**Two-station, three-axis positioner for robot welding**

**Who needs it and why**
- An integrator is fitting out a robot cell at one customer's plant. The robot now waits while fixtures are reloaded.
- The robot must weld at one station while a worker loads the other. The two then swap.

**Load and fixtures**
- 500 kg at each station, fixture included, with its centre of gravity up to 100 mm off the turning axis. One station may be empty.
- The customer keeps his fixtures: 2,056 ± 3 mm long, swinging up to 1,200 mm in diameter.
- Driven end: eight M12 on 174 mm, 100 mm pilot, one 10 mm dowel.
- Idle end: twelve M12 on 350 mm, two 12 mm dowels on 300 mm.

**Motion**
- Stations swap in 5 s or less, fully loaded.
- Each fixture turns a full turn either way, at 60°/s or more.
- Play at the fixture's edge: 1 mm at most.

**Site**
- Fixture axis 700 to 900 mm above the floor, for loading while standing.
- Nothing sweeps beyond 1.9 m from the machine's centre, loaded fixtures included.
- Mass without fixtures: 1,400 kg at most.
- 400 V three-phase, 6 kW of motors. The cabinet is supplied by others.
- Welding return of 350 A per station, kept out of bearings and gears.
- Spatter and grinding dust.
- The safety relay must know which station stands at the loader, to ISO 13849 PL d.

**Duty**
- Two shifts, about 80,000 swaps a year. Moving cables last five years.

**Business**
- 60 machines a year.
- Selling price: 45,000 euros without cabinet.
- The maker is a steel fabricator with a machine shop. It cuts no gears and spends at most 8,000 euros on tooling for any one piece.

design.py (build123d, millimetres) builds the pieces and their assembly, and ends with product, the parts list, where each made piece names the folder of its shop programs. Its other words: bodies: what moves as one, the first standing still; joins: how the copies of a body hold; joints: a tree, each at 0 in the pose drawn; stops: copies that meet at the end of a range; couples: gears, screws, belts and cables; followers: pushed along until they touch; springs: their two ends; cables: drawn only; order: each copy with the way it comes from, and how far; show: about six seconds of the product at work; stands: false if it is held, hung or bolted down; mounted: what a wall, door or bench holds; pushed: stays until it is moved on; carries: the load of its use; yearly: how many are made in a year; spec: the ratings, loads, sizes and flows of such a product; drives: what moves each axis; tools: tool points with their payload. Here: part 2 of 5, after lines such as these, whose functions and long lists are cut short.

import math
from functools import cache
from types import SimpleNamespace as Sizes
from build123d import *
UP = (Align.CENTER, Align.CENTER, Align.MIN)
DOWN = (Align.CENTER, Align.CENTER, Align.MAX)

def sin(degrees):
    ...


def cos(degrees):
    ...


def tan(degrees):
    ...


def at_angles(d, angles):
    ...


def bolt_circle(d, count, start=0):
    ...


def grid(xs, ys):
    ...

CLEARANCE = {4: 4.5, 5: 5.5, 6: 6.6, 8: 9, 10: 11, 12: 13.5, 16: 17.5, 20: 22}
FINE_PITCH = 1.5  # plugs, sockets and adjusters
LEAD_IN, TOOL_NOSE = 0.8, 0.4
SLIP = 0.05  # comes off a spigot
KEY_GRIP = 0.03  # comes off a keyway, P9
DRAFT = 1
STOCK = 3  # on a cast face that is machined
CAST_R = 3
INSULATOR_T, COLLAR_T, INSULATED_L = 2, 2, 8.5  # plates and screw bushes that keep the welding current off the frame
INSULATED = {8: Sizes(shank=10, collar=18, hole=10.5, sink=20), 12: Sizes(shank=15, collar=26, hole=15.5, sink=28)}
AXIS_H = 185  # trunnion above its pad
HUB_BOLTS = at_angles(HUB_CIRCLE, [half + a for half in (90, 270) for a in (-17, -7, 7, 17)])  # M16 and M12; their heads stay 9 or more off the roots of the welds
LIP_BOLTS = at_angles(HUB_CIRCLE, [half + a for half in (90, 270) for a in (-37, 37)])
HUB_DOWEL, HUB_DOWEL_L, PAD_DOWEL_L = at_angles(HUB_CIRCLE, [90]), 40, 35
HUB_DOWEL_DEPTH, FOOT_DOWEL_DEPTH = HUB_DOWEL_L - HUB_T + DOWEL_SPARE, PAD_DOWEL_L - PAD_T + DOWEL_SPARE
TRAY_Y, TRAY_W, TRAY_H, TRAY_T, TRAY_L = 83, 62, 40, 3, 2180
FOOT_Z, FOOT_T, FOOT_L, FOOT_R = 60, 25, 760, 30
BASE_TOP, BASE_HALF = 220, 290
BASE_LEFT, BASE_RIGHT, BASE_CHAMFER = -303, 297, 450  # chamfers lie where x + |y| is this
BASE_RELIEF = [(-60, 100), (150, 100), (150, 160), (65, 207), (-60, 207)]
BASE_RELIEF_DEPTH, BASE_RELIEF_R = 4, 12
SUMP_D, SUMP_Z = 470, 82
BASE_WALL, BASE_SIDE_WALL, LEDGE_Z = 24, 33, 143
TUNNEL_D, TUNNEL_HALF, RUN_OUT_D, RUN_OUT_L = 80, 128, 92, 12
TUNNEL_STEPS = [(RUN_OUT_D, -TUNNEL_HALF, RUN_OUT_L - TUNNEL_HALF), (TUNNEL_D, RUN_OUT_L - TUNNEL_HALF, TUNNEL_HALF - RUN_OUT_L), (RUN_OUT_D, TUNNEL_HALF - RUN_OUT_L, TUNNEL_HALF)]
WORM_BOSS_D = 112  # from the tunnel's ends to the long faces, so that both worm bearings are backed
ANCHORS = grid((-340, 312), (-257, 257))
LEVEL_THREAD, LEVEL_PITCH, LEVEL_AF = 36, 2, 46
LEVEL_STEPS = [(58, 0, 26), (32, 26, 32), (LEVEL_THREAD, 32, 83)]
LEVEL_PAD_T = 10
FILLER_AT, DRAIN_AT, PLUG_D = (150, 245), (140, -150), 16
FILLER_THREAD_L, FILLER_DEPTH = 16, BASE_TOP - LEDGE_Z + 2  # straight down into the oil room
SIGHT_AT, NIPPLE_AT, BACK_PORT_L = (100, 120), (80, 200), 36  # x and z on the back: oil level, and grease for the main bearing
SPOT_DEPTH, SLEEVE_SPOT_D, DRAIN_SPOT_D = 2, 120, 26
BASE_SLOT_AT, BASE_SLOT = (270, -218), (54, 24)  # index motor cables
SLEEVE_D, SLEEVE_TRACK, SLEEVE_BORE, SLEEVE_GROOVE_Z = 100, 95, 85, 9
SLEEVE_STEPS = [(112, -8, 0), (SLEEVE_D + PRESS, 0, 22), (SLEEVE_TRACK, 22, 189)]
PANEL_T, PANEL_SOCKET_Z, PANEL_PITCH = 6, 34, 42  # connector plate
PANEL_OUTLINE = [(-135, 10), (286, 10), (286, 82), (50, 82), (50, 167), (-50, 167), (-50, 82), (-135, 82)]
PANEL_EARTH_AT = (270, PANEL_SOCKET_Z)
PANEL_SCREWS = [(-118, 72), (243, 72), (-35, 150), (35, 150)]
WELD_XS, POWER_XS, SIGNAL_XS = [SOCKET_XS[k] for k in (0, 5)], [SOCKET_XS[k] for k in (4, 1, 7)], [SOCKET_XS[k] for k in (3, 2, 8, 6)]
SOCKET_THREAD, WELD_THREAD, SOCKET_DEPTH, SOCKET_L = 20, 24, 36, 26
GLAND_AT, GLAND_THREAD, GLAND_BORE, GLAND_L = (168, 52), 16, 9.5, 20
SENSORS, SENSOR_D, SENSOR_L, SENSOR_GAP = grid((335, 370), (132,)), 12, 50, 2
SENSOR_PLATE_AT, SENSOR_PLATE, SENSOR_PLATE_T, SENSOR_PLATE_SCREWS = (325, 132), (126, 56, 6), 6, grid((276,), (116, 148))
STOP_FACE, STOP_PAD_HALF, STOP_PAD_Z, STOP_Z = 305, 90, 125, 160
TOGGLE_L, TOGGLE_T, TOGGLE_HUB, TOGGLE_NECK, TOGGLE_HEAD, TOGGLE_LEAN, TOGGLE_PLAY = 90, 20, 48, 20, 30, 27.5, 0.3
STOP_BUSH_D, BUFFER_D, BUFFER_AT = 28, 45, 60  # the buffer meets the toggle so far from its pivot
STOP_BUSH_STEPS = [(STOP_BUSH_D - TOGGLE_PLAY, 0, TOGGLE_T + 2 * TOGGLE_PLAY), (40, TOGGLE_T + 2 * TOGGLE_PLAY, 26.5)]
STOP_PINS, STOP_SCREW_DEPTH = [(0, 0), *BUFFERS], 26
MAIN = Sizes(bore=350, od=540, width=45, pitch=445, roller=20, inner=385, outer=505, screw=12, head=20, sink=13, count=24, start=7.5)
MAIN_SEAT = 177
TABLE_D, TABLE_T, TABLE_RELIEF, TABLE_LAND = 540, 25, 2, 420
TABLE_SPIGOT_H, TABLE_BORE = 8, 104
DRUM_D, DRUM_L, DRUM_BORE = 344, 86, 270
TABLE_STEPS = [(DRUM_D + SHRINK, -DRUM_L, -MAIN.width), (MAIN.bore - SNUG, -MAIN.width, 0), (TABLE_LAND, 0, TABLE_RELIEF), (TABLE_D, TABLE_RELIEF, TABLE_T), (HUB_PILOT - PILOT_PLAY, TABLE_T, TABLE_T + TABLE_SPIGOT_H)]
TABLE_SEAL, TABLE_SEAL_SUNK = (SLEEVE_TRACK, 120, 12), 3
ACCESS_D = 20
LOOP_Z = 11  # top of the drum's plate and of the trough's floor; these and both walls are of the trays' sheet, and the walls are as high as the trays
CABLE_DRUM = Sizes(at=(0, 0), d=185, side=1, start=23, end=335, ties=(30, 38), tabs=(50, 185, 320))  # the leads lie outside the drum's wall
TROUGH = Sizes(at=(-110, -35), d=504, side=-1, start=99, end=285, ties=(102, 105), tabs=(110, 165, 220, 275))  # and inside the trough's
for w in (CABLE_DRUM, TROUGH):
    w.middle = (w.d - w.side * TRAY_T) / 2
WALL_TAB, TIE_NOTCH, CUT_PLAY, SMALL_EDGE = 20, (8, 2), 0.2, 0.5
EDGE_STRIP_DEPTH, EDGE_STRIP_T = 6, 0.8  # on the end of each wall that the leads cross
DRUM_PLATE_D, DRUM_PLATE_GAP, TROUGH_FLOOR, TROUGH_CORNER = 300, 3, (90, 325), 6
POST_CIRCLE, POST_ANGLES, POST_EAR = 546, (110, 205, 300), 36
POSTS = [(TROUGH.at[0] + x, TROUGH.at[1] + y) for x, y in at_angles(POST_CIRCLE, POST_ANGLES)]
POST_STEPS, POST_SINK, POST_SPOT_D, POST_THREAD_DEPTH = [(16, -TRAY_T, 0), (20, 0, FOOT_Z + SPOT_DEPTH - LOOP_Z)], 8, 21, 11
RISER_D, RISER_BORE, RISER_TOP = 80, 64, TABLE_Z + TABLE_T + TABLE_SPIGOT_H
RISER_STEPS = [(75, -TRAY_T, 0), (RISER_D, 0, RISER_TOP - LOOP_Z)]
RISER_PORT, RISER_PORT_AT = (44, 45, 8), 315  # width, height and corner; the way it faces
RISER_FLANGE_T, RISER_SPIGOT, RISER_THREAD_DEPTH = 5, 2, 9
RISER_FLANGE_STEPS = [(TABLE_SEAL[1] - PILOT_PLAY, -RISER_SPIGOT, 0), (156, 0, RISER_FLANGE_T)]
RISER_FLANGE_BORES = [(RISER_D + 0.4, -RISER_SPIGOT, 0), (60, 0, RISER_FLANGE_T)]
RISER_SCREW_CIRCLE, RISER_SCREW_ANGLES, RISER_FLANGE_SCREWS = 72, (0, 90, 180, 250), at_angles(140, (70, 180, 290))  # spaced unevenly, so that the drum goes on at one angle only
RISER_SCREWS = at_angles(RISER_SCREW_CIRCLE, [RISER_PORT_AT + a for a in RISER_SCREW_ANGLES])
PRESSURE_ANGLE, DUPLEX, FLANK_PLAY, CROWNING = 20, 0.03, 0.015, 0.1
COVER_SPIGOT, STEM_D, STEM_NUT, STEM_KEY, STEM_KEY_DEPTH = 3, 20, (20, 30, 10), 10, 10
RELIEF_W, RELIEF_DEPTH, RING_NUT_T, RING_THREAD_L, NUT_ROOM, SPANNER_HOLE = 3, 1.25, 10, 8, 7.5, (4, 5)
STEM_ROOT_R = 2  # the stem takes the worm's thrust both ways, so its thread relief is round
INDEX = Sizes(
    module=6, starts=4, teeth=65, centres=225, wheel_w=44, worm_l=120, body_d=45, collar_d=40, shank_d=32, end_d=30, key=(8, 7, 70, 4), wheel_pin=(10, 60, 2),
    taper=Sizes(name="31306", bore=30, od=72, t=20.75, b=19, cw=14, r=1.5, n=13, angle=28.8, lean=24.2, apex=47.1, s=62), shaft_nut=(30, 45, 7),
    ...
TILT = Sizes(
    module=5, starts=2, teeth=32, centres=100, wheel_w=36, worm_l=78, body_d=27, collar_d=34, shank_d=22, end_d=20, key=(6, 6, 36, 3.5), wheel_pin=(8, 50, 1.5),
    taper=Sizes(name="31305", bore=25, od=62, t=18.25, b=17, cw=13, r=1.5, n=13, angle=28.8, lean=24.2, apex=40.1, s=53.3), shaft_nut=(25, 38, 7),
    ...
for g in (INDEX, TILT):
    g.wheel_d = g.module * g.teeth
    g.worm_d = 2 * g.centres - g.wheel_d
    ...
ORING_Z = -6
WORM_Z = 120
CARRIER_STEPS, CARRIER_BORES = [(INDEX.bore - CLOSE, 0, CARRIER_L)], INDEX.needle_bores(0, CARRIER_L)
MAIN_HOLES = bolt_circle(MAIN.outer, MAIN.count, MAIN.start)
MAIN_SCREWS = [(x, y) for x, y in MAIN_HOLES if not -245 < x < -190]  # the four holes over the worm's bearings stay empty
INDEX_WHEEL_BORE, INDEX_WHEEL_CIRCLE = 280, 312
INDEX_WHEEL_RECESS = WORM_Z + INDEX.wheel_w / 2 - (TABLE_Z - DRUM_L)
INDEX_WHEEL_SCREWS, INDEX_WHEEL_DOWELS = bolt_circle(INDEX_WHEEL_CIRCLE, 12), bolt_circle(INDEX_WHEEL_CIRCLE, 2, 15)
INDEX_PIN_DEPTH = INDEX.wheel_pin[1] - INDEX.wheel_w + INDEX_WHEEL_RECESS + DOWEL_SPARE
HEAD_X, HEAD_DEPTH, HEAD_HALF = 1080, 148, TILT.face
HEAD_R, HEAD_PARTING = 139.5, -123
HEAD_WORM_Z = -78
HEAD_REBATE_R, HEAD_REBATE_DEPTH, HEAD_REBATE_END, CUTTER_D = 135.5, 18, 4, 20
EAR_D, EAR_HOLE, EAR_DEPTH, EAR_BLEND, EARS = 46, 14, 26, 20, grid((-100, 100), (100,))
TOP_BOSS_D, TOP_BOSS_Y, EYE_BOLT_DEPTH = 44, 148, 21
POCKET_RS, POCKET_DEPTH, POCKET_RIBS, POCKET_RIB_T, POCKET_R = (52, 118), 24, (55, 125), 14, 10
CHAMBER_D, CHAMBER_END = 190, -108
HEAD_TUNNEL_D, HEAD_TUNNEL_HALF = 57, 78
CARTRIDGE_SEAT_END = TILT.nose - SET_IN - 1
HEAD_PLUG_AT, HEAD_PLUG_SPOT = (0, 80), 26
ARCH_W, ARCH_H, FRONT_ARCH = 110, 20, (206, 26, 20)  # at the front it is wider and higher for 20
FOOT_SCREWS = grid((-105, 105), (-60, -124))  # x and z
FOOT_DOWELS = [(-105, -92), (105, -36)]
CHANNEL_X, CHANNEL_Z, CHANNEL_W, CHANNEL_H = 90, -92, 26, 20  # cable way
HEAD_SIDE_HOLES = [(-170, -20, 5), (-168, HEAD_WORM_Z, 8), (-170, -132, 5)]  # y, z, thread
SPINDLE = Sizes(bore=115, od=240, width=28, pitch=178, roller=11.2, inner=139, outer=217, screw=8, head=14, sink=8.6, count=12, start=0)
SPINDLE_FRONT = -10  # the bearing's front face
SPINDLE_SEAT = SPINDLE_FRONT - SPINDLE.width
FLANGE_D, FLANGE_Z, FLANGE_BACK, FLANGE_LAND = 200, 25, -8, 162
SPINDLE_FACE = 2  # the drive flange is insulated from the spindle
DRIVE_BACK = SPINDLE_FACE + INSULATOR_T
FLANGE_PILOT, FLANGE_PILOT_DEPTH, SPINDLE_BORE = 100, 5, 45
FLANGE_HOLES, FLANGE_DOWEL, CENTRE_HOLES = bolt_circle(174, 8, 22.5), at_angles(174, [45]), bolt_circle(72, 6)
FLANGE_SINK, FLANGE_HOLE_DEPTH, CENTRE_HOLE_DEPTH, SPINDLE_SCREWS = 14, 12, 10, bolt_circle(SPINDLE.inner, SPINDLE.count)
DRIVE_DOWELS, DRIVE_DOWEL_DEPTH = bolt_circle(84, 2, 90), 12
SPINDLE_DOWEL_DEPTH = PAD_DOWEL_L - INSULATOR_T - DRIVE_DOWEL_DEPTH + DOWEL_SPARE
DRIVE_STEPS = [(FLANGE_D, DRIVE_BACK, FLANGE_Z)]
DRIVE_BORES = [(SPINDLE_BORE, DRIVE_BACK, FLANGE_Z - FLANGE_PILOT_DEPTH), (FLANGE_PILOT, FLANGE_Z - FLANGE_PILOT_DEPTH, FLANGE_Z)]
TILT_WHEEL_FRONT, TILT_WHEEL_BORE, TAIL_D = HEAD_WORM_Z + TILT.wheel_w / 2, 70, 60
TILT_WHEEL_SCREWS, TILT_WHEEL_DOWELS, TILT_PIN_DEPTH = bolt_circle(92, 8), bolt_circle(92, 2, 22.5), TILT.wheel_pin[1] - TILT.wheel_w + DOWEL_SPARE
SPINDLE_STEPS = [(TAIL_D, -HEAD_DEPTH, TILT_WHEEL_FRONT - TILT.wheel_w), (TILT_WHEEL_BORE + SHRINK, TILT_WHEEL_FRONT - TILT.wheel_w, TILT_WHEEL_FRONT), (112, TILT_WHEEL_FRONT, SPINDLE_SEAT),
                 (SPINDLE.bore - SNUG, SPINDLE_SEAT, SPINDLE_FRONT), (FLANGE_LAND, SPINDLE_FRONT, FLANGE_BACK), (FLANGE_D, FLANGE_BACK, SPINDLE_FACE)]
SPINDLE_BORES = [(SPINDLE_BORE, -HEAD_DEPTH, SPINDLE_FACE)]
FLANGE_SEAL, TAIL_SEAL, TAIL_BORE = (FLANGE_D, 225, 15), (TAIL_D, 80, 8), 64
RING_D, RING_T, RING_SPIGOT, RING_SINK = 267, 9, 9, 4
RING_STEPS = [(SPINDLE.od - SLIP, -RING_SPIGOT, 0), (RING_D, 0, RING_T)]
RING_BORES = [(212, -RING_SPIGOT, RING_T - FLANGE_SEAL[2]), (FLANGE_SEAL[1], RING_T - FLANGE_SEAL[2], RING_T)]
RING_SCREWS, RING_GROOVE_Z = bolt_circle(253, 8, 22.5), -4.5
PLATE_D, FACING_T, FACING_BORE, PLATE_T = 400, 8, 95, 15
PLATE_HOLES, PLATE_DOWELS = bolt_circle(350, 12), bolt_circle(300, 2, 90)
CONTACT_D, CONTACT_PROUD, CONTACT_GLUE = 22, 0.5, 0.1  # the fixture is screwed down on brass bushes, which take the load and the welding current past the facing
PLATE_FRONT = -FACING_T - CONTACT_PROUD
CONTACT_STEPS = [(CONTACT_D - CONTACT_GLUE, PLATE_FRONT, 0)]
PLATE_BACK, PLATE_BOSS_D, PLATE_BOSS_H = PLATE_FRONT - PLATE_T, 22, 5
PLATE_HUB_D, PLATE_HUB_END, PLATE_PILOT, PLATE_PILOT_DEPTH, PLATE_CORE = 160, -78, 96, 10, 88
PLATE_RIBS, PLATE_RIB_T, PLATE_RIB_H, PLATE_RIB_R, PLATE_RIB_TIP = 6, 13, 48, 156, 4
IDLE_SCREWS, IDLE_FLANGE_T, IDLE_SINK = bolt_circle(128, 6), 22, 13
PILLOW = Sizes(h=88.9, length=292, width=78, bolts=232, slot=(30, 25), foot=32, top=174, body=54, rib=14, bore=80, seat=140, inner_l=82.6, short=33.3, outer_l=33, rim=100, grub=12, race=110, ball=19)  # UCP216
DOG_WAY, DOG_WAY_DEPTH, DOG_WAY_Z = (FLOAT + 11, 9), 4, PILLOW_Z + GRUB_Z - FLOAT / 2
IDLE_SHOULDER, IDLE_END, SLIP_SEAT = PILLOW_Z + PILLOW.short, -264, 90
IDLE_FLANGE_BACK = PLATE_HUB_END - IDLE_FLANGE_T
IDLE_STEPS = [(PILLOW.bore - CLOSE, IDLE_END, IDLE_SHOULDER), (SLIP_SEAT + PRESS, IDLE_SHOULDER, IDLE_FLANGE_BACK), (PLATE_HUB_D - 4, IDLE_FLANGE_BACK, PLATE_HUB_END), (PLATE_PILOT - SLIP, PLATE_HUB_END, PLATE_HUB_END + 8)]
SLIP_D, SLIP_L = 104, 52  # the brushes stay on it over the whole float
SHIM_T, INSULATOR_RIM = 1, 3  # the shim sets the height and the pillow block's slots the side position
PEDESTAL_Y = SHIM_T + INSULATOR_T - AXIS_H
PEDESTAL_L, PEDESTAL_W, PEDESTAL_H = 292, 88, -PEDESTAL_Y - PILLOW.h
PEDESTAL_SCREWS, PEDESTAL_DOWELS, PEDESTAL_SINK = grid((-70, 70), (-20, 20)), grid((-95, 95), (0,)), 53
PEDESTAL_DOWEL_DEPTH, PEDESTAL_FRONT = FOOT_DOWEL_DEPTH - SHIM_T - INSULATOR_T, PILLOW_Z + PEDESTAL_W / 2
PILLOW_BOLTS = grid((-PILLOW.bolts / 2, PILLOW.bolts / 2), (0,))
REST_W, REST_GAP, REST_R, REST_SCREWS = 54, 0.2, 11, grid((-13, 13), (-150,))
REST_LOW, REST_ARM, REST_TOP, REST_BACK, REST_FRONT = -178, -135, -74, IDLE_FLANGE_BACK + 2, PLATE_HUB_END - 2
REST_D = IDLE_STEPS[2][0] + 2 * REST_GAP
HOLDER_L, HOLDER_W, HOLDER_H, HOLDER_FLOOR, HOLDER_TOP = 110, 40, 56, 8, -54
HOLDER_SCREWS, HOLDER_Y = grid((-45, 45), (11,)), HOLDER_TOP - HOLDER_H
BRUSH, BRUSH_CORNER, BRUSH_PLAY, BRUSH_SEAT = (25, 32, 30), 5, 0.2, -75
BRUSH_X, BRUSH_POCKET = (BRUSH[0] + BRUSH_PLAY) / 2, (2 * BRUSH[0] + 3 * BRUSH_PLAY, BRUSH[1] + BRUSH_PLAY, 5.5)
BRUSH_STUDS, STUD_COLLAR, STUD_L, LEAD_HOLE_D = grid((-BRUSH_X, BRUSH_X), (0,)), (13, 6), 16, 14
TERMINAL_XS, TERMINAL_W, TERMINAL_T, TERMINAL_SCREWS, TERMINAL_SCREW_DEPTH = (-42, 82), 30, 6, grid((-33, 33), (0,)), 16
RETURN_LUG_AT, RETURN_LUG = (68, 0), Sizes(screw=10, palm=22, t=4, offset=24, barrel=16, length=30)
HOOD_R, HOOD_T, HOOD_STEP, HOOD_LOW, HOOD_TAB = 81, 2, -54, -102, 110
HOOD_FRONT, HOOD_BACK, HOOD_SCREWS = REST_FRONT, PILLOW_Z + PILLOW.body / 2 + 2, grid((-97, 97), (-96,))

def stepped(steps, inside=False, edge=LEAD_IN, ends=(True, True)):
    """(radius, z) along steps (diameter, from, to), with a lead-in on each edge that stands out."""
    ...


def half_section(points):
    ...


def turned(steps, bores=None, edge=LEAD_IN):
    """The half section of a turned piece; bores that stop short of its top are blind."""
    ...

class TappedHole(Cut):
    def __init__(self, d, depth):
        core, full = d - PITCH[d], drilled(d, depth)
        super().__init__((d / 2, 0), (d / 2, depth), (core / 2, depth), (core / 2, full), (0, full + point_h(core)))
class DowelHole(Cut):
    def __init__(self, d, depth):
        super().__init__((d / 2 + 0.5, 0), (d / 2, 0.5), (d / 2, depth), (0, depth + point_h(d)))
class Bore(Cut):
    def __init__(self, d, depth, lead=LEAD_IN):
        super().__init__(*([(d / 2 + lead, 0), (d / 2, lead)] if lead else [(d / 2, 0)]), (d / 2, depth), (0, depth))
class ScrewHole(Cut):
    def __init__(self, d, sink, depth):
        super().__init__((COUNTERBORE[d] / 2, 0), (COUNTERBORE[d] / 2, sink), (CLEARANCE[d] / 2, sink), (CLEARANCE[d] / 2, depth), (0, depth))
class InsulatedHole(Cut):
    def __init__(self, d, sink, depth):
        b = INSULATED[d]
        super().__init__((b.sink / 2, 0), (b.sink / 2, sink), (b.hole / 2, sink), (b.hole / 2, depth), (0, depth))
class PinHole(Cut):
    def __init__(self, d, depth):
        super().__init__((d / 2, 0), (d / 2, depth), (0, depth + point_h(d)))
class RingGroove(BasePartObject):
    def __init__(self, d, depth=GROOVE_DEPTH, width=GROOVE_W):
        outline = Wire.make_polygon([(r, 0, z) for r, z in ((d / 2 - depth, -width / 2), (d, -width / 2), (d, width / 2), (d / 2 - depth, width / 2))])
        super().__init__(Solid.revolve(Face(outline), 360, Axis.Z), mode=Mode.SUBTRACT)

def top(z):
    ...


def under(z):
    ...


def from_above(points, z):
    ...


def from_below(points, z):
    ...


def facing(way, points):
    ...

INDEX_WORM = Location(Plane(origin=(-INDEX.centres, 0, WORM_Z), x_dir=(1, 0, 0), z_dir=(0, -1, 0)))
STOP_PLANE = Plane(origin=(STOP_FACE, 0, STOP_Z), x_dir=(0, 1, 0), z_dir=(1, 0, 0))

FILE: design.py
@cache
def base_casting():
    """The outside as cast, with stock on the top, on both long faces and on the pad of the end stop."""
    side, pad = BASE_HALF + STOCK + 2, STOP_FACE + STOCK + 2
    right = [(pad, STOP_PAD_HALF), (BASE_RIGHT, STOP_PAD_HALF + pad - BASE_RIGHT), (BASE_RIGHT, BASE_CHAMFER - BASE_RIGHT), (BASE_CHAMFER - side, side), (BASE_LEFT, side)]
    with BuildPart() as casting:
        with Locations(top(FOOT_Z)):
            Box(2 * FOOT_L, FOOT_L, FOOT_T, align=UP)
        with BuildSketch(top(FOOT_Z + FOOT_T)) as plan:
            Polygon(*((x, -y) for x, y in right[::-1]), *right, align=None)
            fillet([v for v in plan.vertices() if abs(v.Y) <= right[1][1] + 1], 10)
            fillet(plan.vertices().group_by(Axis.X)[0], FOOT_R)
        extrude(amount=BASE_TOP + STOCK - FOOT_Z - FOOT_T, taper=DRAFT)
        fillet(casting.faces().filter_by(Plane.XY).sort_by(Axis.Z)[1].inner_wires()[0].edges(), CAST_R)
        with BuildSketch(top(FOOT_Z)):
            RectangleRounded(FOOT_L, 2 * (side + 1), FOOT_R)
        extrude(amount=BASE_TOP, taper=DRAFT, mode=Mode.INTERSECT)
    return casting.part


@cache
def base_room():
    """The cored oil room round wheel and worm."""
    left, right, side, corner = BASE_LEFT + BASE_WALL, BASE_RIGHT - BASE_WALL, BASE_HALF - BASE_SIDE_WALL, BASE_CHAMFER - BASE_WALL / cos(45)
    with BuildPart() as room:
        with BuildSketch(top(SUMP_Z)) as plan:
            Polygon((left, -side), (corner - side, -side), (right, right - corner), (right, corner - right), (corner - side, side), (left, side), align=None)
            fillet(plan.vertices(), 12)
        extrude(amount=LEDGE_Z - SUMP_Z)
        fillet(room.edges().filter_by(Axis.Z, reverse=True), 8)
        with Locations((0, 0, WORM_Z)):
            Cylinder(SUMP_D / 2, BASE_TOP - WORM_Z, align=UP)
        with Locations(*(place for way in (1, -1) for place in facing((0, way, 0), [(-INDEX.centres, way * TUNNEL_HALF, WORM_Z)]))):
            Cylinder(WORM_BOSS_D / 2, BASE_HALF, align=UP, mode=Mode.SUBTRACT)
        with Locations(*((-INDEX.centres, way * (TUNNEL_HALF + BASE_HALF) / 2, WORM_Z) for way in (1, -1))):  # the bosses run solid into end wall and floor
            Box(WORM_BOSS_D, BASE_HALF - TUNNEL_HALF, WORM_BOSS_D, align=(Align.MAX, Align.CENTER, Align.CENTER), mode=Mode.SUBTRACT)
        with BuildPart(mode=Mode.PRIVATE) as tunnel:
            revolve(turned(TUNNEL_STEPS, edge=2), Axis.Z)
        add(INDEX_WORM * tunnel.part)
    return room.part


def base_relief():
    with BuildSketch() as relief:
        Polygon(*BASE_RELIEF, align=None)
        fillet(relief.vertices(), BASE_RELIEF_R)
    return relief.sketch


def make_base_housing():
    g = INDEX
    with BuildPart() as base:
        add(base_casting())
        Box(2 * FOOT_L, 2 * BASE_HALF, BASE_TOP, align=UP, mode=Mode.INTERSECT)
        add(base_room(), mode=Mode.SUBTRACT)
        with Locations(top(BASE_TOP)):
            Bore(MAIN.od + SLIP, BASE_TOP - MAIN_SEAT)  # G7
        with Locations(*from_above(MAIN_SCREWS, MAIN_SEAT)):
            TappedHole(MAIN.screw, 21)
        with Locations(*from_above([FILLER_AT], BASE_TOP)):
            Bore(PLUG_D, FILLER_THREAD_L, 0)
            Bore(PLUG_D - FINE_PITCH, FILLER_DEPTH, 0)
        with Locations(*from_above(SENSOR_PLATE_SCREWS, BASE_TOP)):
            TappedHole(8, 17)
        with Locations(*from_below(POSTS, FOOT_Z)):
            Bore(POST_SPOT_D, SPOT_DEPTH, 0)
        with Locations(*from_below(POSTS, FOOT_Z + SPOT_DEPTH)):
            TappedHole(6, POST_THREAD_DEPTH)
        with Locations((STOP_FACE, 0, STOP_PAD_Z)):
            Box(CUTTER_D, 2 * BASE_HALF, BASE_TOP, align=(Align.MIN, Align.CENTER, Align.MIN), mode=Mode.SUBTRACT)
        with Locations(STOP_PLANE), Locations(*STOP_PINS):
            TappedHole(16, STOP_SCREW_DEPTH)
        for way, d, points in ((-1, g.bore, g.box_screws + g.flange_screws), (1, g.cover_bore, g.cover_screws)):
            with Locations(*facing((0, way, 0), [(-g.centres, way * BASE_HALF, WORM_Z)])):
                Bore(d, BASE_HALF - TUNNEL_HALF + STOCK)
            with Locations(*facing((0, way, 0), [(x - g.centres, way * BASE_HALF, WORM_Z + y) for x, y in points])):
                TappedHole(g.screw, 22)
        with Locations(*facing((0, 1, 0), [(x, BASE_HALF, z) for x, z in PANEL_SCREWS])):
            TappedHole(8, 17)
        for d, (x, z) in ((PLUG_D, SIGHT_AT), (8, NIPPLE_AT)):
            with Locations(*facing((0, 1, 0), [(x, BASE_HALF, z)])):
                Bore(d, BACK_PORT_L, 0)
        extrude(Plane.XZ.offset(BASE_HALF) * base_relief(), BASE_RELIEF_DEPTH, dir=(0, 1, 0), mode=Mode.SUBTRACT)
        for d, spot, place in ((SLEEVE_D, SLEEVE_SPOT_D, (0, 0)), (PLUG_D, DRAIN_SPOT_D, DRAIN_AT)):
            with Locations(*from_below([place], FOOT_Z)):
                Bore(spot, SPOT_DEPTH, 0)
            with Locations(*from_below([place], FOOT_Z + SPOT_DEPTH)):
                Bore(d, FOOT_T, LEAD_IN if d == SLEEVE_D else 0)
        with BuildSketch(top(FOOT_Z)):
            with Locations(*ANCHORS):
                Circle(LEVEL_THREAD / 2)
            with Locations(BASE_SLOT_AT):
                SlotOverall(*BASE_SLOT)
        extrude(amount=FOOT_T, mode=Mode.SUBTRACT)
    return base.part


def make_levelling_screw():
    with BuildPart() as screw:
        revolve(turned(LEVEL_STEPS, [(CLEARANCE[20], 0, LEVEL_STEPS[-1][2])], 1.5), Axis.Z)
        with BuildSketch(top(LEVEL_PAD_T)):
            Circle(LEVEL_STEPS[0][0])
            RegularPolygon(LEVEL_AF / 2, 6, major_radius=False, mode=Mode.SUBTRACT)
        extrude(amount=LEVEL_STEPS[0][2], mode=Mode.SUBTRACT)
    return screw.part


def make_cable_sleeve():
    with BuildPart() as sleeve:
        revolve(turned(SLEEVE_STEPS, [(SLEEVE_BORE, SLEEVE_STEPS[0][1], SLEEVE_STEPS[-1][2])], 2), Axis.Z)
        with Locations((0, 0, SLEEVE_GROOVE_Z)):
            RingGroove(SLEEVE_D)
    return sleeve.part


PANEL_THREADS = [(WELD_THREAD, FINE_PITCH, grid(WELD_XS, (PANEL_SOCKET_Z,))), (SOCKET_THREAD, FINE_PITCH, grid(POWER_XS + SIGNAL_XS, (PANEL_SOCKET_Z,))), (GLAND_THREAD, FINE_PITCH, [GLAND_AT])]


def make_connector_plate():
    with BuildPart() as plate:
        with BuildSketch() as flat:
            Polygon(*PANEL_OUTLINE, align=None)
            fillet(flat.vertices(), 6)
            for d, points in [(CLEARANCE[8], [*PANEL_SCREWS, PANEL_EARTH_AT]), *((d, points) for d, _, points in PANEL_THREADS)]:
                with Locations(*points):
                    Circle(d / 2, mode=Mode.SUBTRACT)
        extrude(amount=PANEL_T)
    return plate.part


def make_sensor_plate():
    with BuildPart() as plate:
        with BuildSketch():
            with Locations(SENSOR_PLATE_AT):
                RectangleRounded(*SENSOR_PLATE)
            for d, points in ((CLEARANCE[8], SENSOR_PLATE_SCREWS), (SENSOR_D + 0.5, SENSORS)):
                with Locations(*points):
                    Circle(d / 2, mode=Mode.SUBTRACT)
        extrude(amount=SENSOR_PLATE_T)
    return plate.part


def make_stop_toggle():
    with BuildPart() as toggle:
        with BuildSketch():
            Polygon((-TOGGLE_HUB / 2, 0), (TOGGLE_HUB / 2, 0), (TOGGLE_NECK / 2, TOGGLE_L), (-TOGGLE_NECK / 2, TOGGLE_L), align=None)
            Circle(TOGGLE_HUB / 2)
            with Locations((0, TOGGLE_L)):
                Circle(TOGGLE_HEAD / 2)
            Circle(STOP_BUSH_D / 2, mode=Mode.SUBTRACT)
        extrude(amount=TOGGLE_T)
    return toggle.part


def make_stop_bush():
    with BuildPart() as bush:
        revolve(turned(STOP_BUSH_STEPS, [(CLEARANCE[16], 0, STOP_BUSH_STEPS[-1][2])], 0.5), Axis.Z)
    return bush.part


def make_turntable():
    with BuildPart() as table:
        revolve(turned(TABLE_STEPS), Axis.Z)
        add(turntable_room(), mode=Mode.SUBTRACT)
        with Locations(top(TABLE_T + TABLE_SPIGOT_H)):
            Bore(TABLE_SEAL[1], TABLE_SEAL_SUNK + TABLE_SEAL[2])
            Bore(TABLE_BORE, DRUM_L, 0)
            with Locations(*RISER_FLANGE_SCREWS):
                TappedHole(5, RISER_THREAD_DEPTH)
        for d, points in ((16, HUB_BOLTS), (12, LIP_BOLTS), (MAIN.screw, bolt_circle(MAIN.inner, MAIN.count)), (ACCESS_D, MAIN_HOLES)):
            with Locations(*from_above(points, TABLE_T)):
                Bore(d, TABLE_T, 0)
        with Locations(*from_above(HUB_DOWEL, TABLE_T)):
            DowelHole(12, HUB_DOWEL_DEPTH)
        with Locations(*from_below(INDEX_WHEEL_SCREWS, -DRUM_L)):
            TappedHole(12, 24)
        with Locations(*from_below(INDEX_WHEEL_DOWELS, -DRUM_L)):
            PinHole(INDEX.wheel_pin[0], INDEX_PIN_DEPTH)
    return table.part


@cache
def turntable_room():
    with BuildPart() as room:
        Cone(DRUM_BORE / 2, DRUM_BORE / 2 - (DRUM_L + STOCK) * tan(2 * DRAFT), DRUM_L + STOCK, align=DOWN)
        fillet(room.edges().group_by(Axis.Z)[-1], 12)
    return room.part


# ==== Cable loop

def riser_port():
    width, height, corner = RISER_PORT
    with BuildSketch(Plane.YZ.offset(RISER_D / 2)) as port:
        with Locations((0, height)):
            RectangleRounded(width, height + TRAY_T + corner + 1, corner, align=(Align.CENTER, Align.MAX))
    return port.sketch


def make_riser_tube():
    with BuildPart() as tube:
        revolve(turned(RISER_STEPS, [(RISER_BORE, -TRAY_T, RISER_TOP - LOOP_Z)]), Axis.Z)
        extrude(riser_port(), RISER_D / 2, dir=(-1, 0, 0), mode=Mode.SUBTRACT)
        with Locations(*from_above(at_angles(RISER_SCREW_CIRCLE, RISER_SCREW_ANGLES), RISER_TOP - LOOP_Z)):
            TappedHole(4, RISER_THREAD_DEPTH)
    return tube.part


def make_riser_flange():
    with BuildPart() as flange:
        revolve(turned(RISER_FLANGE_STEPS, RISER_FLANGE_BORES, SMALL_EDGE), Axis.Z)
        for d, points in ((4, RISER_SCREWS), (5, RISER_FLANGE_SCREWS)):
            with Locations(*from_above(points, RISER_FLANGE_T)):
                Bore(CLEARANCE[d], RISER_FLANGE_T, 0)
    return flange.part


def ring_sector(inner, outer, start, end):
    with BuildSketch() as sector:
        with BuildLine():
            inside = CenterArc((0, 0), inner, start, end - start)
            outside = CenterArc((0, 0), outer, start, end - start)
            for k in (0, 1):
                Line(inside @ k, outside @ k)
        make_face()
    return sector.sketch


def along_wall(w, angle, length, play=0):
    """So long a stretch of a rolled wall, seen from above."""
    half, turn = (TRAY_T + play) / 2, math.degrees((length + play) / 2 / w.middle)
    return ring_sector(w.middle - half, w.middle + half, angle - turn, angle + turn)


def rolled_wall(w):
    """Its tabs are welded from below, so that no bead lies in the leads' way."""
    with BuildPart() as wall:
        extrude(ring_sector(w.middle - TRAY_T / 2, w.middle + TRAY_T / 2, w.start, w.end), TRAY_H)
        for angle in w.tabs:
            extrude(along_wall(w, angle, WALL_TAB), -TRAY_T)
        for angle in w.ties:
            extrude(along_wall(w, angle, TIE_NOTCH[0]), TIE_NOTCH[1], mode=Mode.SUBTRACT)
    return wall.part


def make_cable_drum():
    return rolled_wall(CABLE_DRUM)


def make_trough_wall():
    return rolled_wall(TROUGH)


def make_edge_strip():
    with BuildPart() as strip:
        with BuildSketch() as section:
            with Locations((0, -EDGE_STRIP_T / 2)):
                Rectangle(TRAY_T + 2 * EDGE_STRIP_T, EDGE_STRIP_DEPTH + EDGE_STRIP_T)
            fillet(section.vertices().group_by(Axis.Y)[0], EDGE_STRIP_T)
            Rectangle(TRAY_T, EDGE_STRIP_DEPTH, mode=Mode.SUBTRACT)
        extrude(amount=TRAY_H)
    return strip.part


def make_drum_plate():
    """Its rim, and the edge of the trough's floor beside it, are dressed round: the loop slides across them."""
    with BuildPart() as plate:
        Cylinder(DRUM_PLATE_D / 2, TRAY_T, align=DOWN)
        Hole((RISER_STEPS[0][0] + CUT_PLAY) / 2)
        for angle in CABLE_DRUM.tabs:
            extrude(along_wall(CABLE_DRUM, angle, WALL_TAB, CUT_PLAY), -TRAY_T, mode=Mode.SUBTRACT)
    return plate.part


def make_trough_floor():
    rim = TROUGH.d / 2 + TRAY_T
    with BuildPart() as floor:
        with BuildSketch() as flat:
            with BuildLine():
                edge = CenterArc((0, 0), rim, TROUGH_FLOOR[0], TROUGH_FLOOR[1] - TROUGH_FLOOR[0])
                Polyline(edge @ 1, (0, 0), edge @ 0)
            make_face()
            with Locations((-TROUGH.at[0], -TROUGH.at[1])):
                Circle(DRUM_PLATE_D / 2 + DRUM_PLATE_GAP, mode=Mode.SUBTRACT)
            fillet(flat.vertices(), TROUGH_CORNER)
            for root, post in zip(at_angles(TROUGH.d, POST_ANGLES), at_angles(POST_CIRCLE, POST_ANGLES)):
                SlotCenterPoint(root, post, POST_EAR)
                with Locations(post):
                    Circle((POST_STEPS[0][0] + CUT_PLAY) / 2, mode=Mode.SUBTRACT)
        extrude(amount=-TRAY_T)
        for angle in TROUGH.tabs:
            extrude(along_wall(TROUGH, angle, WALL_TAB, CUT_PLAY), -TRAY_T, mode=Mode.SUBTRACT)
    return floor.part


def make_trough_post():
    with BuildPart() as post:
        revolve(turned(POST_STEPS, edge=SMALL_EDGE), Axis.Z)
        with Locations(under(-TRAY_T)):
            ScrewHole(6, POST_SINK, TRAY_T + POST_STEPS[-1][2])
    return post.part


# ==== Worm drives

def half_groove(g, r):
    """Half the width of the worm's groove in its middle, along the axis: form ZA."""
    return math.pi * g.module / 4 + (r - g.worm_d / 2) * tan(PRESSURE_ANGLE)

def wheel_flank(g, side, radius, z):
    """The angle off a tooth's middle up to which the hob leaves bronze standing, as it rolls past."""
    stretch = 1 + side * DUPLEX / 2
    rolling, climb = stretch * g.wheel_d / 2, stretch * g.lead / math.tau
    reach = math.acos((g.centres - math.sqrt(g.hob_r ** 2 - z * z)) / radius)

    def room(turn):
        x = g.centres - radius * math.cos(turn)
        return half_groove(g, math.hypot(x, z)) - side * (radius * math.sin(turn) - rolling * turn - climb * math.atan2(z, x))

    return side * math.degrees((min(room(reach * k / 100) for k in range(-100, 101)) - CROWNING * (2 * z / g.wheel_w) ** 2) / rolling)


def throated_rim(g):
    """A right-handed worm wheel, lofted through its sections, with a tooth on +x in its middle plane."""
    sections = []
    for z in (g.wheel_w * k / 8 for k in range(-4, 5)):
        root, tip = g.centres - math.sqrt(g.hob_r ** 2 - z * z), g.wheel_d / 2 + g.module * (1 + (2 * z / g.wheel_w) ** 2)
        foot, pitch, edges = root + 0.2 * g.module, 360 / g.teeth, []
        radii = [foot + (tip - foot) * (k / 8) ** 1.5 for k in range(9)]
        low, high = ([wheel_flank(g, side, r, z) for r in radii] for side in (-1, 1))
        for tooth in range(g.teeth):
            at = lambda r, a: (r * cos(a + tooth * pitch), r * sin(a + tooth * pitch), z)
            edges += [Edge.make_spline([*map(at, radii, low)]), Edge.make_three_point_arc(at(tip, low[-1]), at(tip, (low[-1] + high[-1]) / 2), at(tip, high[-1])),
                      Edge.make_spline([*map(at, radii, high)][::-1]), Edge.make_three_point_arc(at(foot, high[0]), at(root, (high[0] + low[0] + pitch) / 2), at(foot, low[0] + pitch))]
        sections.append(Wire(edges))
    return Solid.make_loft(sections)


def make_index_wheel():
    g = INDEX
    with BuildPart() as wheel:
        add(throated_rim(g))
        with Locations(top(g.wheel_w / 2)):
            Bore(DRUM_D, INDEX_WHEEL_RECESS)
            Bore(INDEX_WHEEL_BORE, g.wheel_w, 0)
        for d, points in ((CLEARANCE[12], INDEX_WHEEL_SCREWS), (g.wheel_pin[0], INDEX_WHEEL_DOWELS)):
            with Locations(*from_below(points, -g.wheel_w / 2)):
                Bore(d, g.wheel_w, 0)
    return wheel.part


def make_tilt_wheel():
    g = TILT
    with BuildPart() as wheel:
        add(throated_rim(g))
        with Locations(top(g.wheel_w / 2), under(-g.wheel_w / 2)):
            Bore(TILT_WHEEL_BORE, g.wheel_w / 2)
        for d, points in ((CLEARANCE[8], TILT_WHEEL_SCREWS), (g.wheel_pin[0], TILT_WHEEL_DOWELS)):
            with Locations(*from_below(points, -g.wheel_w / 2)):
                Bore(d, g.wheel_w, 0)
    return wheel.part


def worm_groove(g, pitches):
    """One turn of a groove that begins on +x, so many pitches along the axis: ruled faces between four helices."""
    root, past, rails = g.worm_d / 2 - 1.2 * g.module, g.worm_d / 2 + g.module + 0.5, []
    for r, side in ((root, -1), (past, -1), (past, 1), (root, 1)):
        lead = g.lead * (1 + side * DUPLEX / 2)
        rails.append(Pos(0, 0, side * (half_groove(g, r) + FLANK_PLAY) + pitches * lead / g.starts) * Edge.make_helix(lead, lead, r))
    walls = [Face.make_surface_from_curves(a, b) for a, b in zip(rails, rails[1:] + rails[:1])]
    ends = [Face(Wire.make_polygon([rail @ end for rail in rails])) for end in (0, 1)]
    return Solid(Shell(walls + ends)).fix()


def worm(g):
    """Right hand; a groove lies on +x at z = 0."""
    pitches = math.ceil(g.worm_l / 2 / (math.pi * g.module) + 0.5)
    width, height, length, depth = g.key
    with BuildPart() as shaft:
        revolve(Rot(0, 0, 100) * turned(g.worm_steps), Axis.Z)
        for k in range(1 - pitches - g.starts, pitches):
            add(worm_groove(g, k), mode=Mode.SUBTRACT, clean=False)
        if g.collar_d > g.body_d:  # the shoulder of the bearings
            revolve(turned([(g.collar_d, g.cones[1], -g.worm_l / 2 - g.module)]), Axis.Z, clean=False)
        with BuildSketch(Plane.YZ.offset(g.end_d / 2 - depth)):  # DIN 6885 keyway
            with Locations((0, g.key_z)):
                SlotOverall(length, width - KEY_GRIP, rotation=90)
        extrude(amount=height, mode=Mode.SUBTRACT, clean=False)
    return shaft.part


def make_index_worm():
    return worm(INDEX)


def make_tilt_worm():
    return worm(TILT)


def worm_cover(g):
    with BuildPart() as cover:
        revolve(turned(g.cover_steps, [(STEM_D, -COVER_SPIGOT, g.cover_t)]), Axis.Z)  # M20 x 1.5
        with Locations(*from_above(g.cover_screws, g.cover_t)):
            ScrewHole(g.screw, g.screw, g.cover_t)
    return cover.part


def make_index_worm_cover():
    return worm_cover(INDEX)


def make_tilt_worm_cover():
    return worm_cover(TILT)


def gearbox_flange(g):
    with BuildPart() as flange:
        revolve(turned(g.flange_steps, g.flange_bores), Axis.Z)
        with Locations((0, 0, ORING_Z)):
            RingGroove(g.bore)
        with Locations(*from_above(g.box_screws, g.flange_t)):
            Bore(CLEARANCE[g.screw], g.flange_t, 0)
        with Locations(*from_above(g.flange_screws, g.flange_t)):  # these hold the flange while the gearmotor is off
            ScrewHole(g.screw, g.box_sink, g.flange_t)
    return flange.part


def make_index_gearbox_flange():
    return gearbox_flange(INDEX)


def make_tilt_gearbox_flange():
    return gearbox_flange(TILT)


def bearing_cartridge(g):
    body, (root_d, low, high), stem = g.cartridge_steps
    with BuildPart() as cartridge:
        revolve(turned([body], g.cartridge_bores), Axis.Z)
        revolve(half_section([(0, low), (root_d / 2, low), (root_d / 2, high), (STEM_D / 2, high + RELIEF_DEPTH), *stepped([stem])[2:], (0, g.stem_end)]), Axis.Z)
        fillet(cartridge.edges().filter_by(GeomType.CIRCLE).group_by(SortBy.RADIUS)[0], STEM_ROOT_R)
        with Locations((0, 0, g.cartridge_groove)):
            RingGroove(g.cover_bore)
        with Locations(top(g.stem_end)):
            PinHole(STEM_KEY, STEM_KEY_DEPTH + 2)
        with BuildSketch(top(g.stem_end)):
            RegularPolygon((STEM_KEY + SLIP) / 2, 6, major_radius=False)
        extrude(amount=-STEM_KEY_DEPTH, mode=Mode.SUBTRACT)
    return cartridge.part


def make_index_cartridge():
    return bearing_cartridge(INDEX)


def make_tilt_cartridge():
    return bearing_cartridge(TILT)


def ring_nut(g):
    """Preloads the taper roller bearings in their cartridge."""
    with BuildPart() as nut:
        revolve(turned([(g.ring_thread, 0, RING_NUT_T)], [(g.cup_clear, 0, RING_NUT_T)]), Axis.Z)
        with Locations(*from_below(g.spanner_holes, 0)):
            PinHole(*SPANNER_HOLE)
    return nut.part


def make_index_ring_nut():
    return ring_nut(INDEX)


def make_tilt_ring_nut():
    return ring_nut(TILT)


def make_bearing_sleeve():
    with BuildPart() as sleeve:
        revolve(turned(CARRIER_STEPS, CARRIER_BORES), Axis.Z)
    return sleeve.part


# ==== Headstock

HEAD_WORM = Location(Plane(origin=(0, -TILT.centres, HEAD_WORM_Z), x_dir=(0, 1, 0), z_dir=(1, 0, 0)))


@cache
def headstock_casting():
    """The outside as cast, drafted both ways from the ears' face, with stock on front, back and foot."""
    back = HEAD_DEPTH + HEAD_PARTING + STOCK
    with BuildSketch() as outline:
        Circle(HEAD_R)
        Rectangle(2 * HEAD_R, AXIS_H + 2 * STOCK, align=(Align.CENTER, Align.MAX))
    with BuildPart() as rear:
        with BuildSketch() as eared:
            add(outline.sketch)
            with Locations(*EARS):
                Circle(EAR_D / 2)
            fillet([v for v in eared.vertices() if v.Y > EAR_D and abs(math.hypot(v.X, v.Y) - HEAD_R) < 0.01], EAR_BLEND)
        extrude(amount=back, taper=DRAFT)
    with BuildPart() as casting:
        extrude(top(HEAD_PARTING) * outline.sketch, STOCK - HEAD_PARTING, dir=(0, 0, 1), taper=DRAFT)
        add(Pos(0, 0, HEAD_PARTING) * Rot(0, 180, 0) * rear.part)
        with Locations(*facing((0, 1, 0), [(0, TOP_BOSS_Y + STOCK, HEAD_PARTING)])):
            Cylinder(TOP_BOSS_D / 2, TOP_BOSS_D / 2, align=DOWN)
        with BuildSketch(top(HEAD_PARTING - back)) as pockets:
            Circle(POCKET_RS[1])
            Circle(POCKET_RS[0], mode=Mode.SUBTRACT)
            Rectangle(2 * HEAD_R, HEAD_R, align=(Align.CENTER, Align.MAX), mode=Mode.SUBTRACT)
            for angle in POCKET_RIBS:
                Rectangle(HEAD_R, POCKET_RIB_T, rotation=angle, align=(Align.MIN, Align.CENTER), mode=Mode.SUBTRACT)
            fillet(pockets.vertices(), POCKET_R)
        extrude(amount=POCKET_DEPTH + STOCK, dir=(0, 0, 1), taper=2 * DRAFT, mode=Mode.SUBTRACT)
        fillet(casting.edges().filter_by_position(Axis.Z, POCKET_DEPTH - HEAD_DEPTH - 0.1, POCKET_DEPTH - HEAD_DEPTH + 0.1), CAST_R)
    return casting.part


@cache
def headstock_room():
    """The cored grease room round wheel and worm."""
    with BuildPart() as room:
        Cylinder(CHAMBER_D / 2, -CHAMBER_END, align=DOWN)
        fillet(room.edges().group_by(Axis.Z)[0], 8)
        with BuildPart(mode=Mode.PRIVATE) as tunnel:
            revolve(turned([(HEAD_TUNNEL_D, -HEAD_TUNNEL_HALF, HEAD_TUNNEL_HALF)], edge=2), Axis.Z)
        add(HEAD_WORM * tunnel.part)
    return room.part


def make_headstock_housing():
    g = TILT
    with BuildPart() as housing:
        add(headstock_casting())
        with Locations((0, -AXIS_H, 0)):
            Box(2 * HEAD_HALF, AXIS_H + TOP_BOSS_Y, HEAD_DEPTH, align=(Align.CENTER, Align.MIN, Align.MAX), mode=Mode.INTERSECT)
        add(headstock_room(), mode=Mode.SUBTRACT)
        Bore(SPINDLE.od + SLIP, -SPINDLE_SEAT)  # G7
        with BuildSketch():
            with BuildLine(mode=Mode.PRIVATE):
                path = CenterArc((0, 0), HEAD_REBATE_R + CUTTER_D / 2, HEAD_REBATE_END, 180 - 2 * HEAD_REBATE_END)
            SlotArc(path, CUTTER_D)
        extrude(amount=HEAD_REBATE_DEPTH, dir=(0, 0, -1), mode=Mode.SUBTRACT)
        with Locations(*from_above(bolt_circle(SPINDLE.outer, SPINDLE.count), SPINDLE_SEAT)):
            TappedHole(SPINDLE.screw, 17)
        with Locations(*RING_SCREWS):
            TappedHole(6, 13)
        with Locations(under(-HEAD_DEPTH)):
            Bore(TAIL_SEAL[1], TAIL_SEAL[2] + 1)
            Bore(TAIL_BORE, HEAD_DEPTH / 2, 0)
        with Locations(*from_below(EARS, -HEAD_DEPTH)):
            Bore(EAR_HOLE, EAR_DEPTH, 0)
        with Locations(*from_below([HEAD_PLUG_AT], POCKET_DEPTH - HEAD_DEPTH)):
            Bore(HEAD_PLUG_SPOT, 1, 0)
            Bore(PLUG_D, POCKET_DEPTH, 0)
        for way, d, end, points in ((1, g.bore, HEAD_TUNNEL_HALF - STOCK, g.box_screws + g.flange_screws), (-1, g.cover_bore, CARTRIDGE_SEAT_END, g.cover_screws)):
            with Locations(*facing((way, 0, 0), [(way * HEAD_HALF, -g.centres, HEAD_WORM_Z)])):
                Bore(d, HEAD_HALF - end)
            with Locations(*facing((way, 0, 0), [(way * HEAD_HALF, y - g.centres, HEAD_WORM_Z + z) for y, z in points])):
                TappedHole(g.screw, 17)
        for y, z, d in HEAD_SIDE_HOLES:
            with Locations(*facing((-1, 0, 0), [(-HEAD_HALF, y, z)])):
                TappedHole(d, 10)
        with Locations(*facing((0, 1, 0), [(0, TOP_BOSS_Y, HEAD_PARTING)])):
            TappedHole(12, EYE_BOLT_DEPTH)  # for an eye bolt DIN 580
        with Locations(*facing((0, -1, 0), [(x, -AXIS_H, z) for x, z in FOOT_SCREWS])):
            TappedHole(16, 25)
        with Locations(*facing((0, -1, 0), [(x, -AXIS_H, z) for x, z in FOOT_DOWELS])):
            DowelHole(10, FOOT_DOWEL_DEPTH)
        with Locations((0, -AXIS_H, 0)):
            Box(ARCH_W, ARCH_H, HEAD_DEPTH, align=(Align.CENTER, Align.MIN, Align.MAX), mode=Mode.SUBTRACT)
        with BuildSketch(Plane.XZ.offset(AXIS_H)):
            RectangleRounded(FRONT_ARCH[0], 2 * FRONT_ARCH[2], CUTTER_D / 2 + 2)
        extrude(amount=FRONT_ARCH[1], dir=(0, 1, 0), mode=Mode.SUBTRACT)
        with BuildSketch(Plane.XZ.offset(AXIS_H)):
            SlotCenterPoint((HEAD_HALF, CHANNEL_Z), (CHANNEL_X, CHANNEL_Z), CHANNEL_W)
        extrude(amount=CHANNEL_H, dir=(0, 1, 0), mode=Mode.SUBTRACT)
    return housing.part


def make_headstock_spindle():
    with BuildPart() as spindle:
        revolve(turned(SPINDLE_STEPS, SPINDLE_BORES), Axis.Z)
        with Locations(*from_above(SPINDLE_SCREWS, SPINDLE_FACE)):
            Bore(CLEARANCE[SPINDLE.screw], SPINDLE_FACE - SPINDLE_FRONT, 0)
        with Locations(*from_above(DRIVE_DOWELS, SPINDLE_FACE)):
            DowelHole(10, SPINDLE_DOWEL_DEPTH)
        with Locations(*from_below(TILT_WHEEL_SCREWS, TILT_WHEEL_FRONT)):
            TappedHole(8, 16)
        with Locations(*from_below(TILT_WHEEL_DOWELS, TILT_WHEEL_FRONT)):
            PinHole(TILT.wheel_pin[0], TILT_PIN_DEPTH)
    return spindle.part


def make_flange_insulator():
    with BuildPart() as disc:
        with BuildSketch():
            Circle(FLANGE_D / 2)
            Circle(SPINDLE_BORE / 2, mode=Mode.SUBTRACT)
            with Locations(*SPINDLE_SCREWS, *DRIVE_DOWELS):
                Circle(INSULATED[8].hole / 2, mode=Mode.SUBTRACT)
        extrude(amount=INSULATOR_T)
    return disc.part


def make_drive_flange():
    """Its holes for the fixture are blind, so that no screw reaches the spindle."""
    with BuildPart() as flange:
        revolve(turned(DRIVE_STEPS, DRIVE_BORES), Axis.Z)
        with Locations(*from_above(SPINDLE_SCREWS, FLANGE_Z)):
            InsulatedHole(SPINDLE.screw, FLANGE_SINK, FLANGE_Z - DRIVE_BACK)
        with Locations(*from_above(FLANGE_HOLES, FLANGE_Z)):
            TappedHole(12, FLANGE_HOLE_DEPTH)
        with Locations(*from_above(FLANGE_DOWEL, FLANGE_Z)):
            DowelHole(10, FLANGE_HOLE_DEPTH)
        with Locations(*from_above(CENTRE_HOLES, FLANGE_Z - FLANGE_PILOT_DEPTH)):
            TappedHole(8, CENTRE_HOLE_DEPTH)
        with Locations(*from_below(DRIVE_DOWELS, DRIVE_BACK)):
            DowelHole(10, DRIVE_DOWEL_DEPTH)
    return flange.part


def make_seal_ring():
    with BuildPart() as ring:
        revolve(turned(RING_STEPS, RING_BORES), Axis.Z)
        with Locations((0, 0, RING_GROOVE_Z)):
            RingGroove(SPINDLE.od)
        with Locations(*from_above(RING_SCREWS, RING_T)):
            ScrewHole(6, RING_SINK, RING_T)
    return ring.part


# ==== Tailstock

@cache
def faceplate_casting():
    """Plate, hub, ribs and bosses as cast, with stock on face, rim and hub."""
    hub_l = PLATE_BACK - PLATE_HUB_END + STOCK
    root, crest, half = PLATE_HUB_D / 2 - 6, PLATE_BACK - PLATE_RIB_H, PLATE_RIB_T / 2
    with BuildPart() as rib:
        extrude(half_section([(root, PLATE_BACK), (PLATE_RIB_R, PLATE_BACK), (PLATE_RIB_R - 1, PLATE_BACK - PLATE_RIB_TIP), (root, crest)]), half, both=True)
        with BuildSketch(Plane.YZ):
            Polygon((-half, PLATE_BACK), (half, PLATE_BACK), (half - PLATE_RIB_H * tan(2 * DRAFT), crest), (PLATE_RIB_H * tan(2 * DRAFT) - half, crest), align=None)
        extrude(amount=PLATE_RIB_R, mode=Mode.INTERSECT)
    with BuildPart() as casting:
        with BuildSketch(top(PLATE_BACK)):
            Circle(PLATE_D / 2 + STOCK)
        extrude(amount=PLATE_T + STOCK, taper=DRAFT)
        with Locations(under(PLATE_BACK)):
            Cone(PLATE_HUB_D / 2, PLATE_HUB_D / 2 - hub_l * tan(2 * DRAFT), hub_l, align=UP)
            Cone(PLATE_CORE / 2 - hub_l * tan(3 * DRAFT), PLATE_CORE / 2, hub_l, align=UP, mode=Mode.SUBTRACT)
        with PolarLocations(0, PLATE_RIBS):
            add(rib.part)
        with Locations(*from_below(PLATE_HOLES, PLATE_BACK)):
            Cone(PLATE_BOSS_D / 2, PLATE_BOSS_D / 2 - PLATE_BOSS_H * tan(5 * DRAFT), PLATE_BOSS_H, align=UP)
        floor, back = casting.faces().filter_by(Plane.XY).filter_by_position(Axis.Z, PLATE_BACK - 0.1, PLATE_BACK + 0.1).sort_by(SortBy.AREA)
        up_the_hub = [e for e in casting.edges() if e.bounding_box().size.Z > PLATE_RIB_H / 2 and root < math.hypot(e.center().X, e.center().Y) < PLATE_HUB_D / 2 and e.geom_type != GeomType.LINE]
        fillet([*floor.edges(), *(e for wire in back.inner_wires() for e in wire.edges()), *up_the_hub], CAST_R)
    return casting.part


def make_faceplate():
    with BuildPart() as plate:
        add(faceplate_casting())
        with Locations((0, 0, PLATE_FRONT)):
            Cylinder(PLATE_D / 2, PLATE_FRONT - PLATE_HUB_END, align=DOWN, mode=Mode.INTERSECT)
        with Locations(under(PLATE_HUB_END)):
            Bore(PLATE_PILOT, PLATE_PILOT_DEPTH)
        with Locations(*from_below(IDLE_SCREWS, PLATE_HUB_END)):
            TappedHole(12, 24)
        with Locations(*from_above(PLATE_HOLES, PLATE_FRONT)):
            Bore(12, PLATE_T + PLATE_BOSS_H, 0)  # M12, for the fixture
        with Locations(*from_above(PLATE_DOWELS, PLATE_FRONT)):
            Bore(12, PLATE_T, 0.5)
    return plate.part


def make_facing():
    """Keeps spatter and stray arcs off the faceplate, and holds the contact bushes."""
    with BuildPart() as disc:
        with BuildSketch():
            Circle(PLATE_D / 2)
            Circle(FACING_BORE / 2, mode=Mode.SUBTRACT)
            for d, points in ((CONTACT_D, PLATE_HOLES), (CLEARANCE[12], PLATE_DOWELS)):
                with Locations(*points):
                    Circle(d / 2, mode=Mode.SUBTRACT)
        extrude(amount=-FACING_T)
    return disc.part


def make_contact_bush():
    with BuildPart() as bush:
        revolve(turned(CONTACT_STEPS, [(CLEARANCE[12], PLATE_FRONT, 0)], 0.5), Axis.Z)
    return bush.part


def dog_way():
    with BuildSketch(Plane.XZ.offset(-PILLOW.bore / 2)) as slot:
        with Locations((0, DOG_WAY_Z)):
            SlotOverall(*DOG_WAY, rotation=90)
    return slot.sketch


def make_idle_spindle():
    with BuildPart() as spindle:
        revolve(turned(IDLE_STEPS), Axis.Z)  # the tail is threaded M80 x 2; the seat slides on MoS2 paste
        with Locations(*from_below(IDLE_SCREWS, IDLE_FLANGE_BACK)):
            ScrewHole(12, IDLE_SINK, IDLE_FLANGE_T)
        extrude(dog_way(), DOG_WAY_DEPTH, dir=(0, -1, 0), mode=Mode.SUBTRACT)
    return spindle.part


def make_slip_ring():
    with BuildPart() as ring:
        revolve(turned([(SLIP_D, -SLIP_L, 0)], [(SLIP_SEAT, -SLIP_L, 0)]), Axis.Z)
    return ring.part


HOLDER_ON_PEDESTAL, REST_ON_PEDESTAL = [(x, HOLDER_Y + z - PEDESTAL_Y) for x, z in HOLDER_SCREWS], [(x, y - PEDESTAL_Y) for x, y in REST_SCREWS]


def make_pedestal():
    with BuildPart() as block:
        Box(PEDESTAL_L, PEDESTAL_W, PEDESTAL_H, align=UP)
        with Locations(*from_above(PILLOW_BOLTS, PEDESTAL_H)):
            TappedHole(20, 30)
        with Locations(*from_above(PEDESTAL_SCREWS, PEDESTAL_H)):
            InsulatedHole(12, PEDESTAL_SINK, PEDESTAL_H)
        with Locations(*from_below(PEDESTAL_DOWELS, 0)):
            DowelHole(10, PEDESTAL_DOWEL_DEPTH)
        with Locations(*facing((0, -1, 0), [(x, -PEDESTAL_W / 2, z) for x, z in HOLDER_ON_PEDESTAL])):
            TappedHole(8, 16)
        with Locations(*facing((0, -1, 0), [(x, -PEDESTAL_W / 2, z) for x, z in REST_ON_PEDESTAL])):
            TappedHole(12, 21)
        with Locations(*facing((0, -1, 0), [(x, -PEDESTAL_W / 2, y - PEDESTAL_Y) for x, y in HOOD_SCREWS])):
            TappedHole(5, 12)
    return block.part


def under_pedestal(rim, thickness):
    with BuildPart() as plate:
        with BuildSketch():
            RectangleRounded(PEDESTAL_L + 2 * rim, PEDESTAL_W + 2 * rim, 2 + rim)
            for d, points in ((CLEARANCE[12], PEDESTAL_SCREWS), (CLEARANCE[10], PEDESTAL_DOWELS)):
                with Locations(*points):
                    Circle(d / 2, mode=Mode.SUBTRACT)
        extrude(amount=thickness)
    return plate.part


def make_pedestal_shim():
    return under_pedestal(0, SHIM_T)


def make_pedestal_insulator():
    return under_pedestal(INSULATOR_RIM, INSULATOR_T)


def rest_side():
    with BuildSketch(Plane.YZ) as side:
        Polygon((REST_LOW, PEDESTAL_FRONT), (REST_ARM, PEDESTAL_FRONT), (REST_ARM, REST_BACK), (REST_TOP, REST_BACK), (REST_TOP, REST_FRONT), (REST_LOW, REST_FRONT), align=None)
        fillet(side.vertices().sort_by_distance((REST_ARM, REST_BACK))[0], REST_R)
    return side.sketch


def make_spindle_rest():
    with BuildPart() as rest:
        extrude(rest_side(), REST_W / 2, both=True)
        with Locations(top(REST_FRONT)):
            Bore(REST_D, REST_FRONT - REST_BACK, 0)
        with Locations(*from_above(REST_SCREWS, REST_FRONT)):
            Bore(CLEARANCE[12], REST_FRONT - PEDESTAL_FRONT, 0)
    return rest.part


def hood_feet():
    """Both sides of the hood below its step, seen from above, with their tabs."""
    side, face = HOOD_R + HOOD_T, PEDESTAL_FRONT + HOOD_T
    with BuildSketch() as feet:
        Polygon((HOOD_R, HOOD_FRONT), (side, HOOD_FRONT), (side, face), (HOOD_TAB, face), (HOOD_TAB, PEDESTAL_FRONT), (HOOD_R, PEDESTAL_FRONT), align=None)
        fillet(feet.vertices().sort_by_distance((HOOD_R, PEDESTAL_FRONT))[0], 2 * HOOD_T)
        fillet(feet.vertices().sort_by_distance((side, face))[0], HOOD_T)
        mirror(about=Plane.YZ)
    return feet.sketch


def make_slip_ring_cover():
    """Keeps grinding dust off slip ring and brushes; open below, for the lead and for cooling."""
    outer = HOOD_R + HOOD_T
    with BuildPart() as hood:
        with BuildSketch(top(HOOD_BACK)):
            Circle(outer)
            Rectangle(2 * outer, -HOOD_STEP, align=(Align.CENTER, Align.MAX))
            Circle(HOOD_R, mode=Mode.SUBTRACT)
            Rectangle(2 * HOOD_R, 2 * outer, align=(Align.CENTER, Align.MAX), mode=Mode.SUBTRACT)
        extrude(amount=HOOD_FRONT - HOOD_BACK)
        extrude(Plane.XZ.offset(-HOOD_STEP) * hood_feet(), HOOD_STEP - HOOD_LOW, dir=(0, -1, 0))
        with Locations(*from_above(HOOD_SCREWS, PEDESTAL_FRONT + HOOD_T)):
            Bore(CLEARANCE[5], HOOD_T, 0)
    return hood.part


def make_brush_holder():
    with BuildPart() as holder:
        Box(HOLDER_L, HOLDER_W, HOLDER_H, align=UP)
        with BuildSketch(top(HOLDER_FLOOR)):
            RectangleRounded(*BRUSH_POCKET)
        extrude(amount=HOLDER_H, mode=Mode.SUBTRACT)
        with Locations(*from_below(BRUSH_STUDS, 0)):
            Bore(LEAD_HOLE_D, HOLDER_FLOOR, 0)
        with Locations(*from_below(TERMINAL_SCREWS, 0)):
            TappedHole(6, TERMINAL_SCREW_DEPTH)
        with Locations(*facing((0, -1, 0), [(x, -HOLDER_W / 2, z) for x, z in HOLDER_SCREWS])):
            Bore(CLEARANCE[8], HOLDER_W, 0)
    return holder.part


def make_brush_terminal():
    with BuildPart() as bar:
        with BuildSketch():
            with Locations((sum(TERMINAL_XS) / 2, 0)):
                RectangleRounded(TERMINAL_XS[1] - TERMINAL_XS[0], TERMINAL_W, 4)
            for d, points in ((6, TERMINAL_SCREWS), (8, BRUSH_STUDS), (RETURN_LUG.screw, [RETURN_LUG_AT])):
                with Locations(*points):
                    Circle(CLEARANCE[d] / 2, mode=Mode.SUBTRACT)
        extrude(amount=TERMINAL_T)
    return bar.part


def make_brush():
    """Bedded to the slip ring, with its stud on z = 0; the braided lead has slack for 10 of wear"""
    seat, (collar, collar_h) = BRUSH_SEAT - HOLDER_Y, STUD_COLLAR
    with BuildPart() as brush:
        with Locations(top(seat)):
            Box(*BRUSH, align=UP)
        chamfer(brush.edges().filter_by(Axis.Z), BRUSH_CORNER)
        with Locations((-BRUSH_X, 0, -HOLDER_Y)):
            Cylinder(SLIP_D / 2, 2 * HOLDER_W, rotation=(90, 0, 0), mode=Mode.SUBTRACT)
        revolve(turned([(8, -STUD_L, 0), (collar, 0, collar_h), (8, collar_h, seat + 1)], edge=0.5), Axis.Z)
    return brush.part
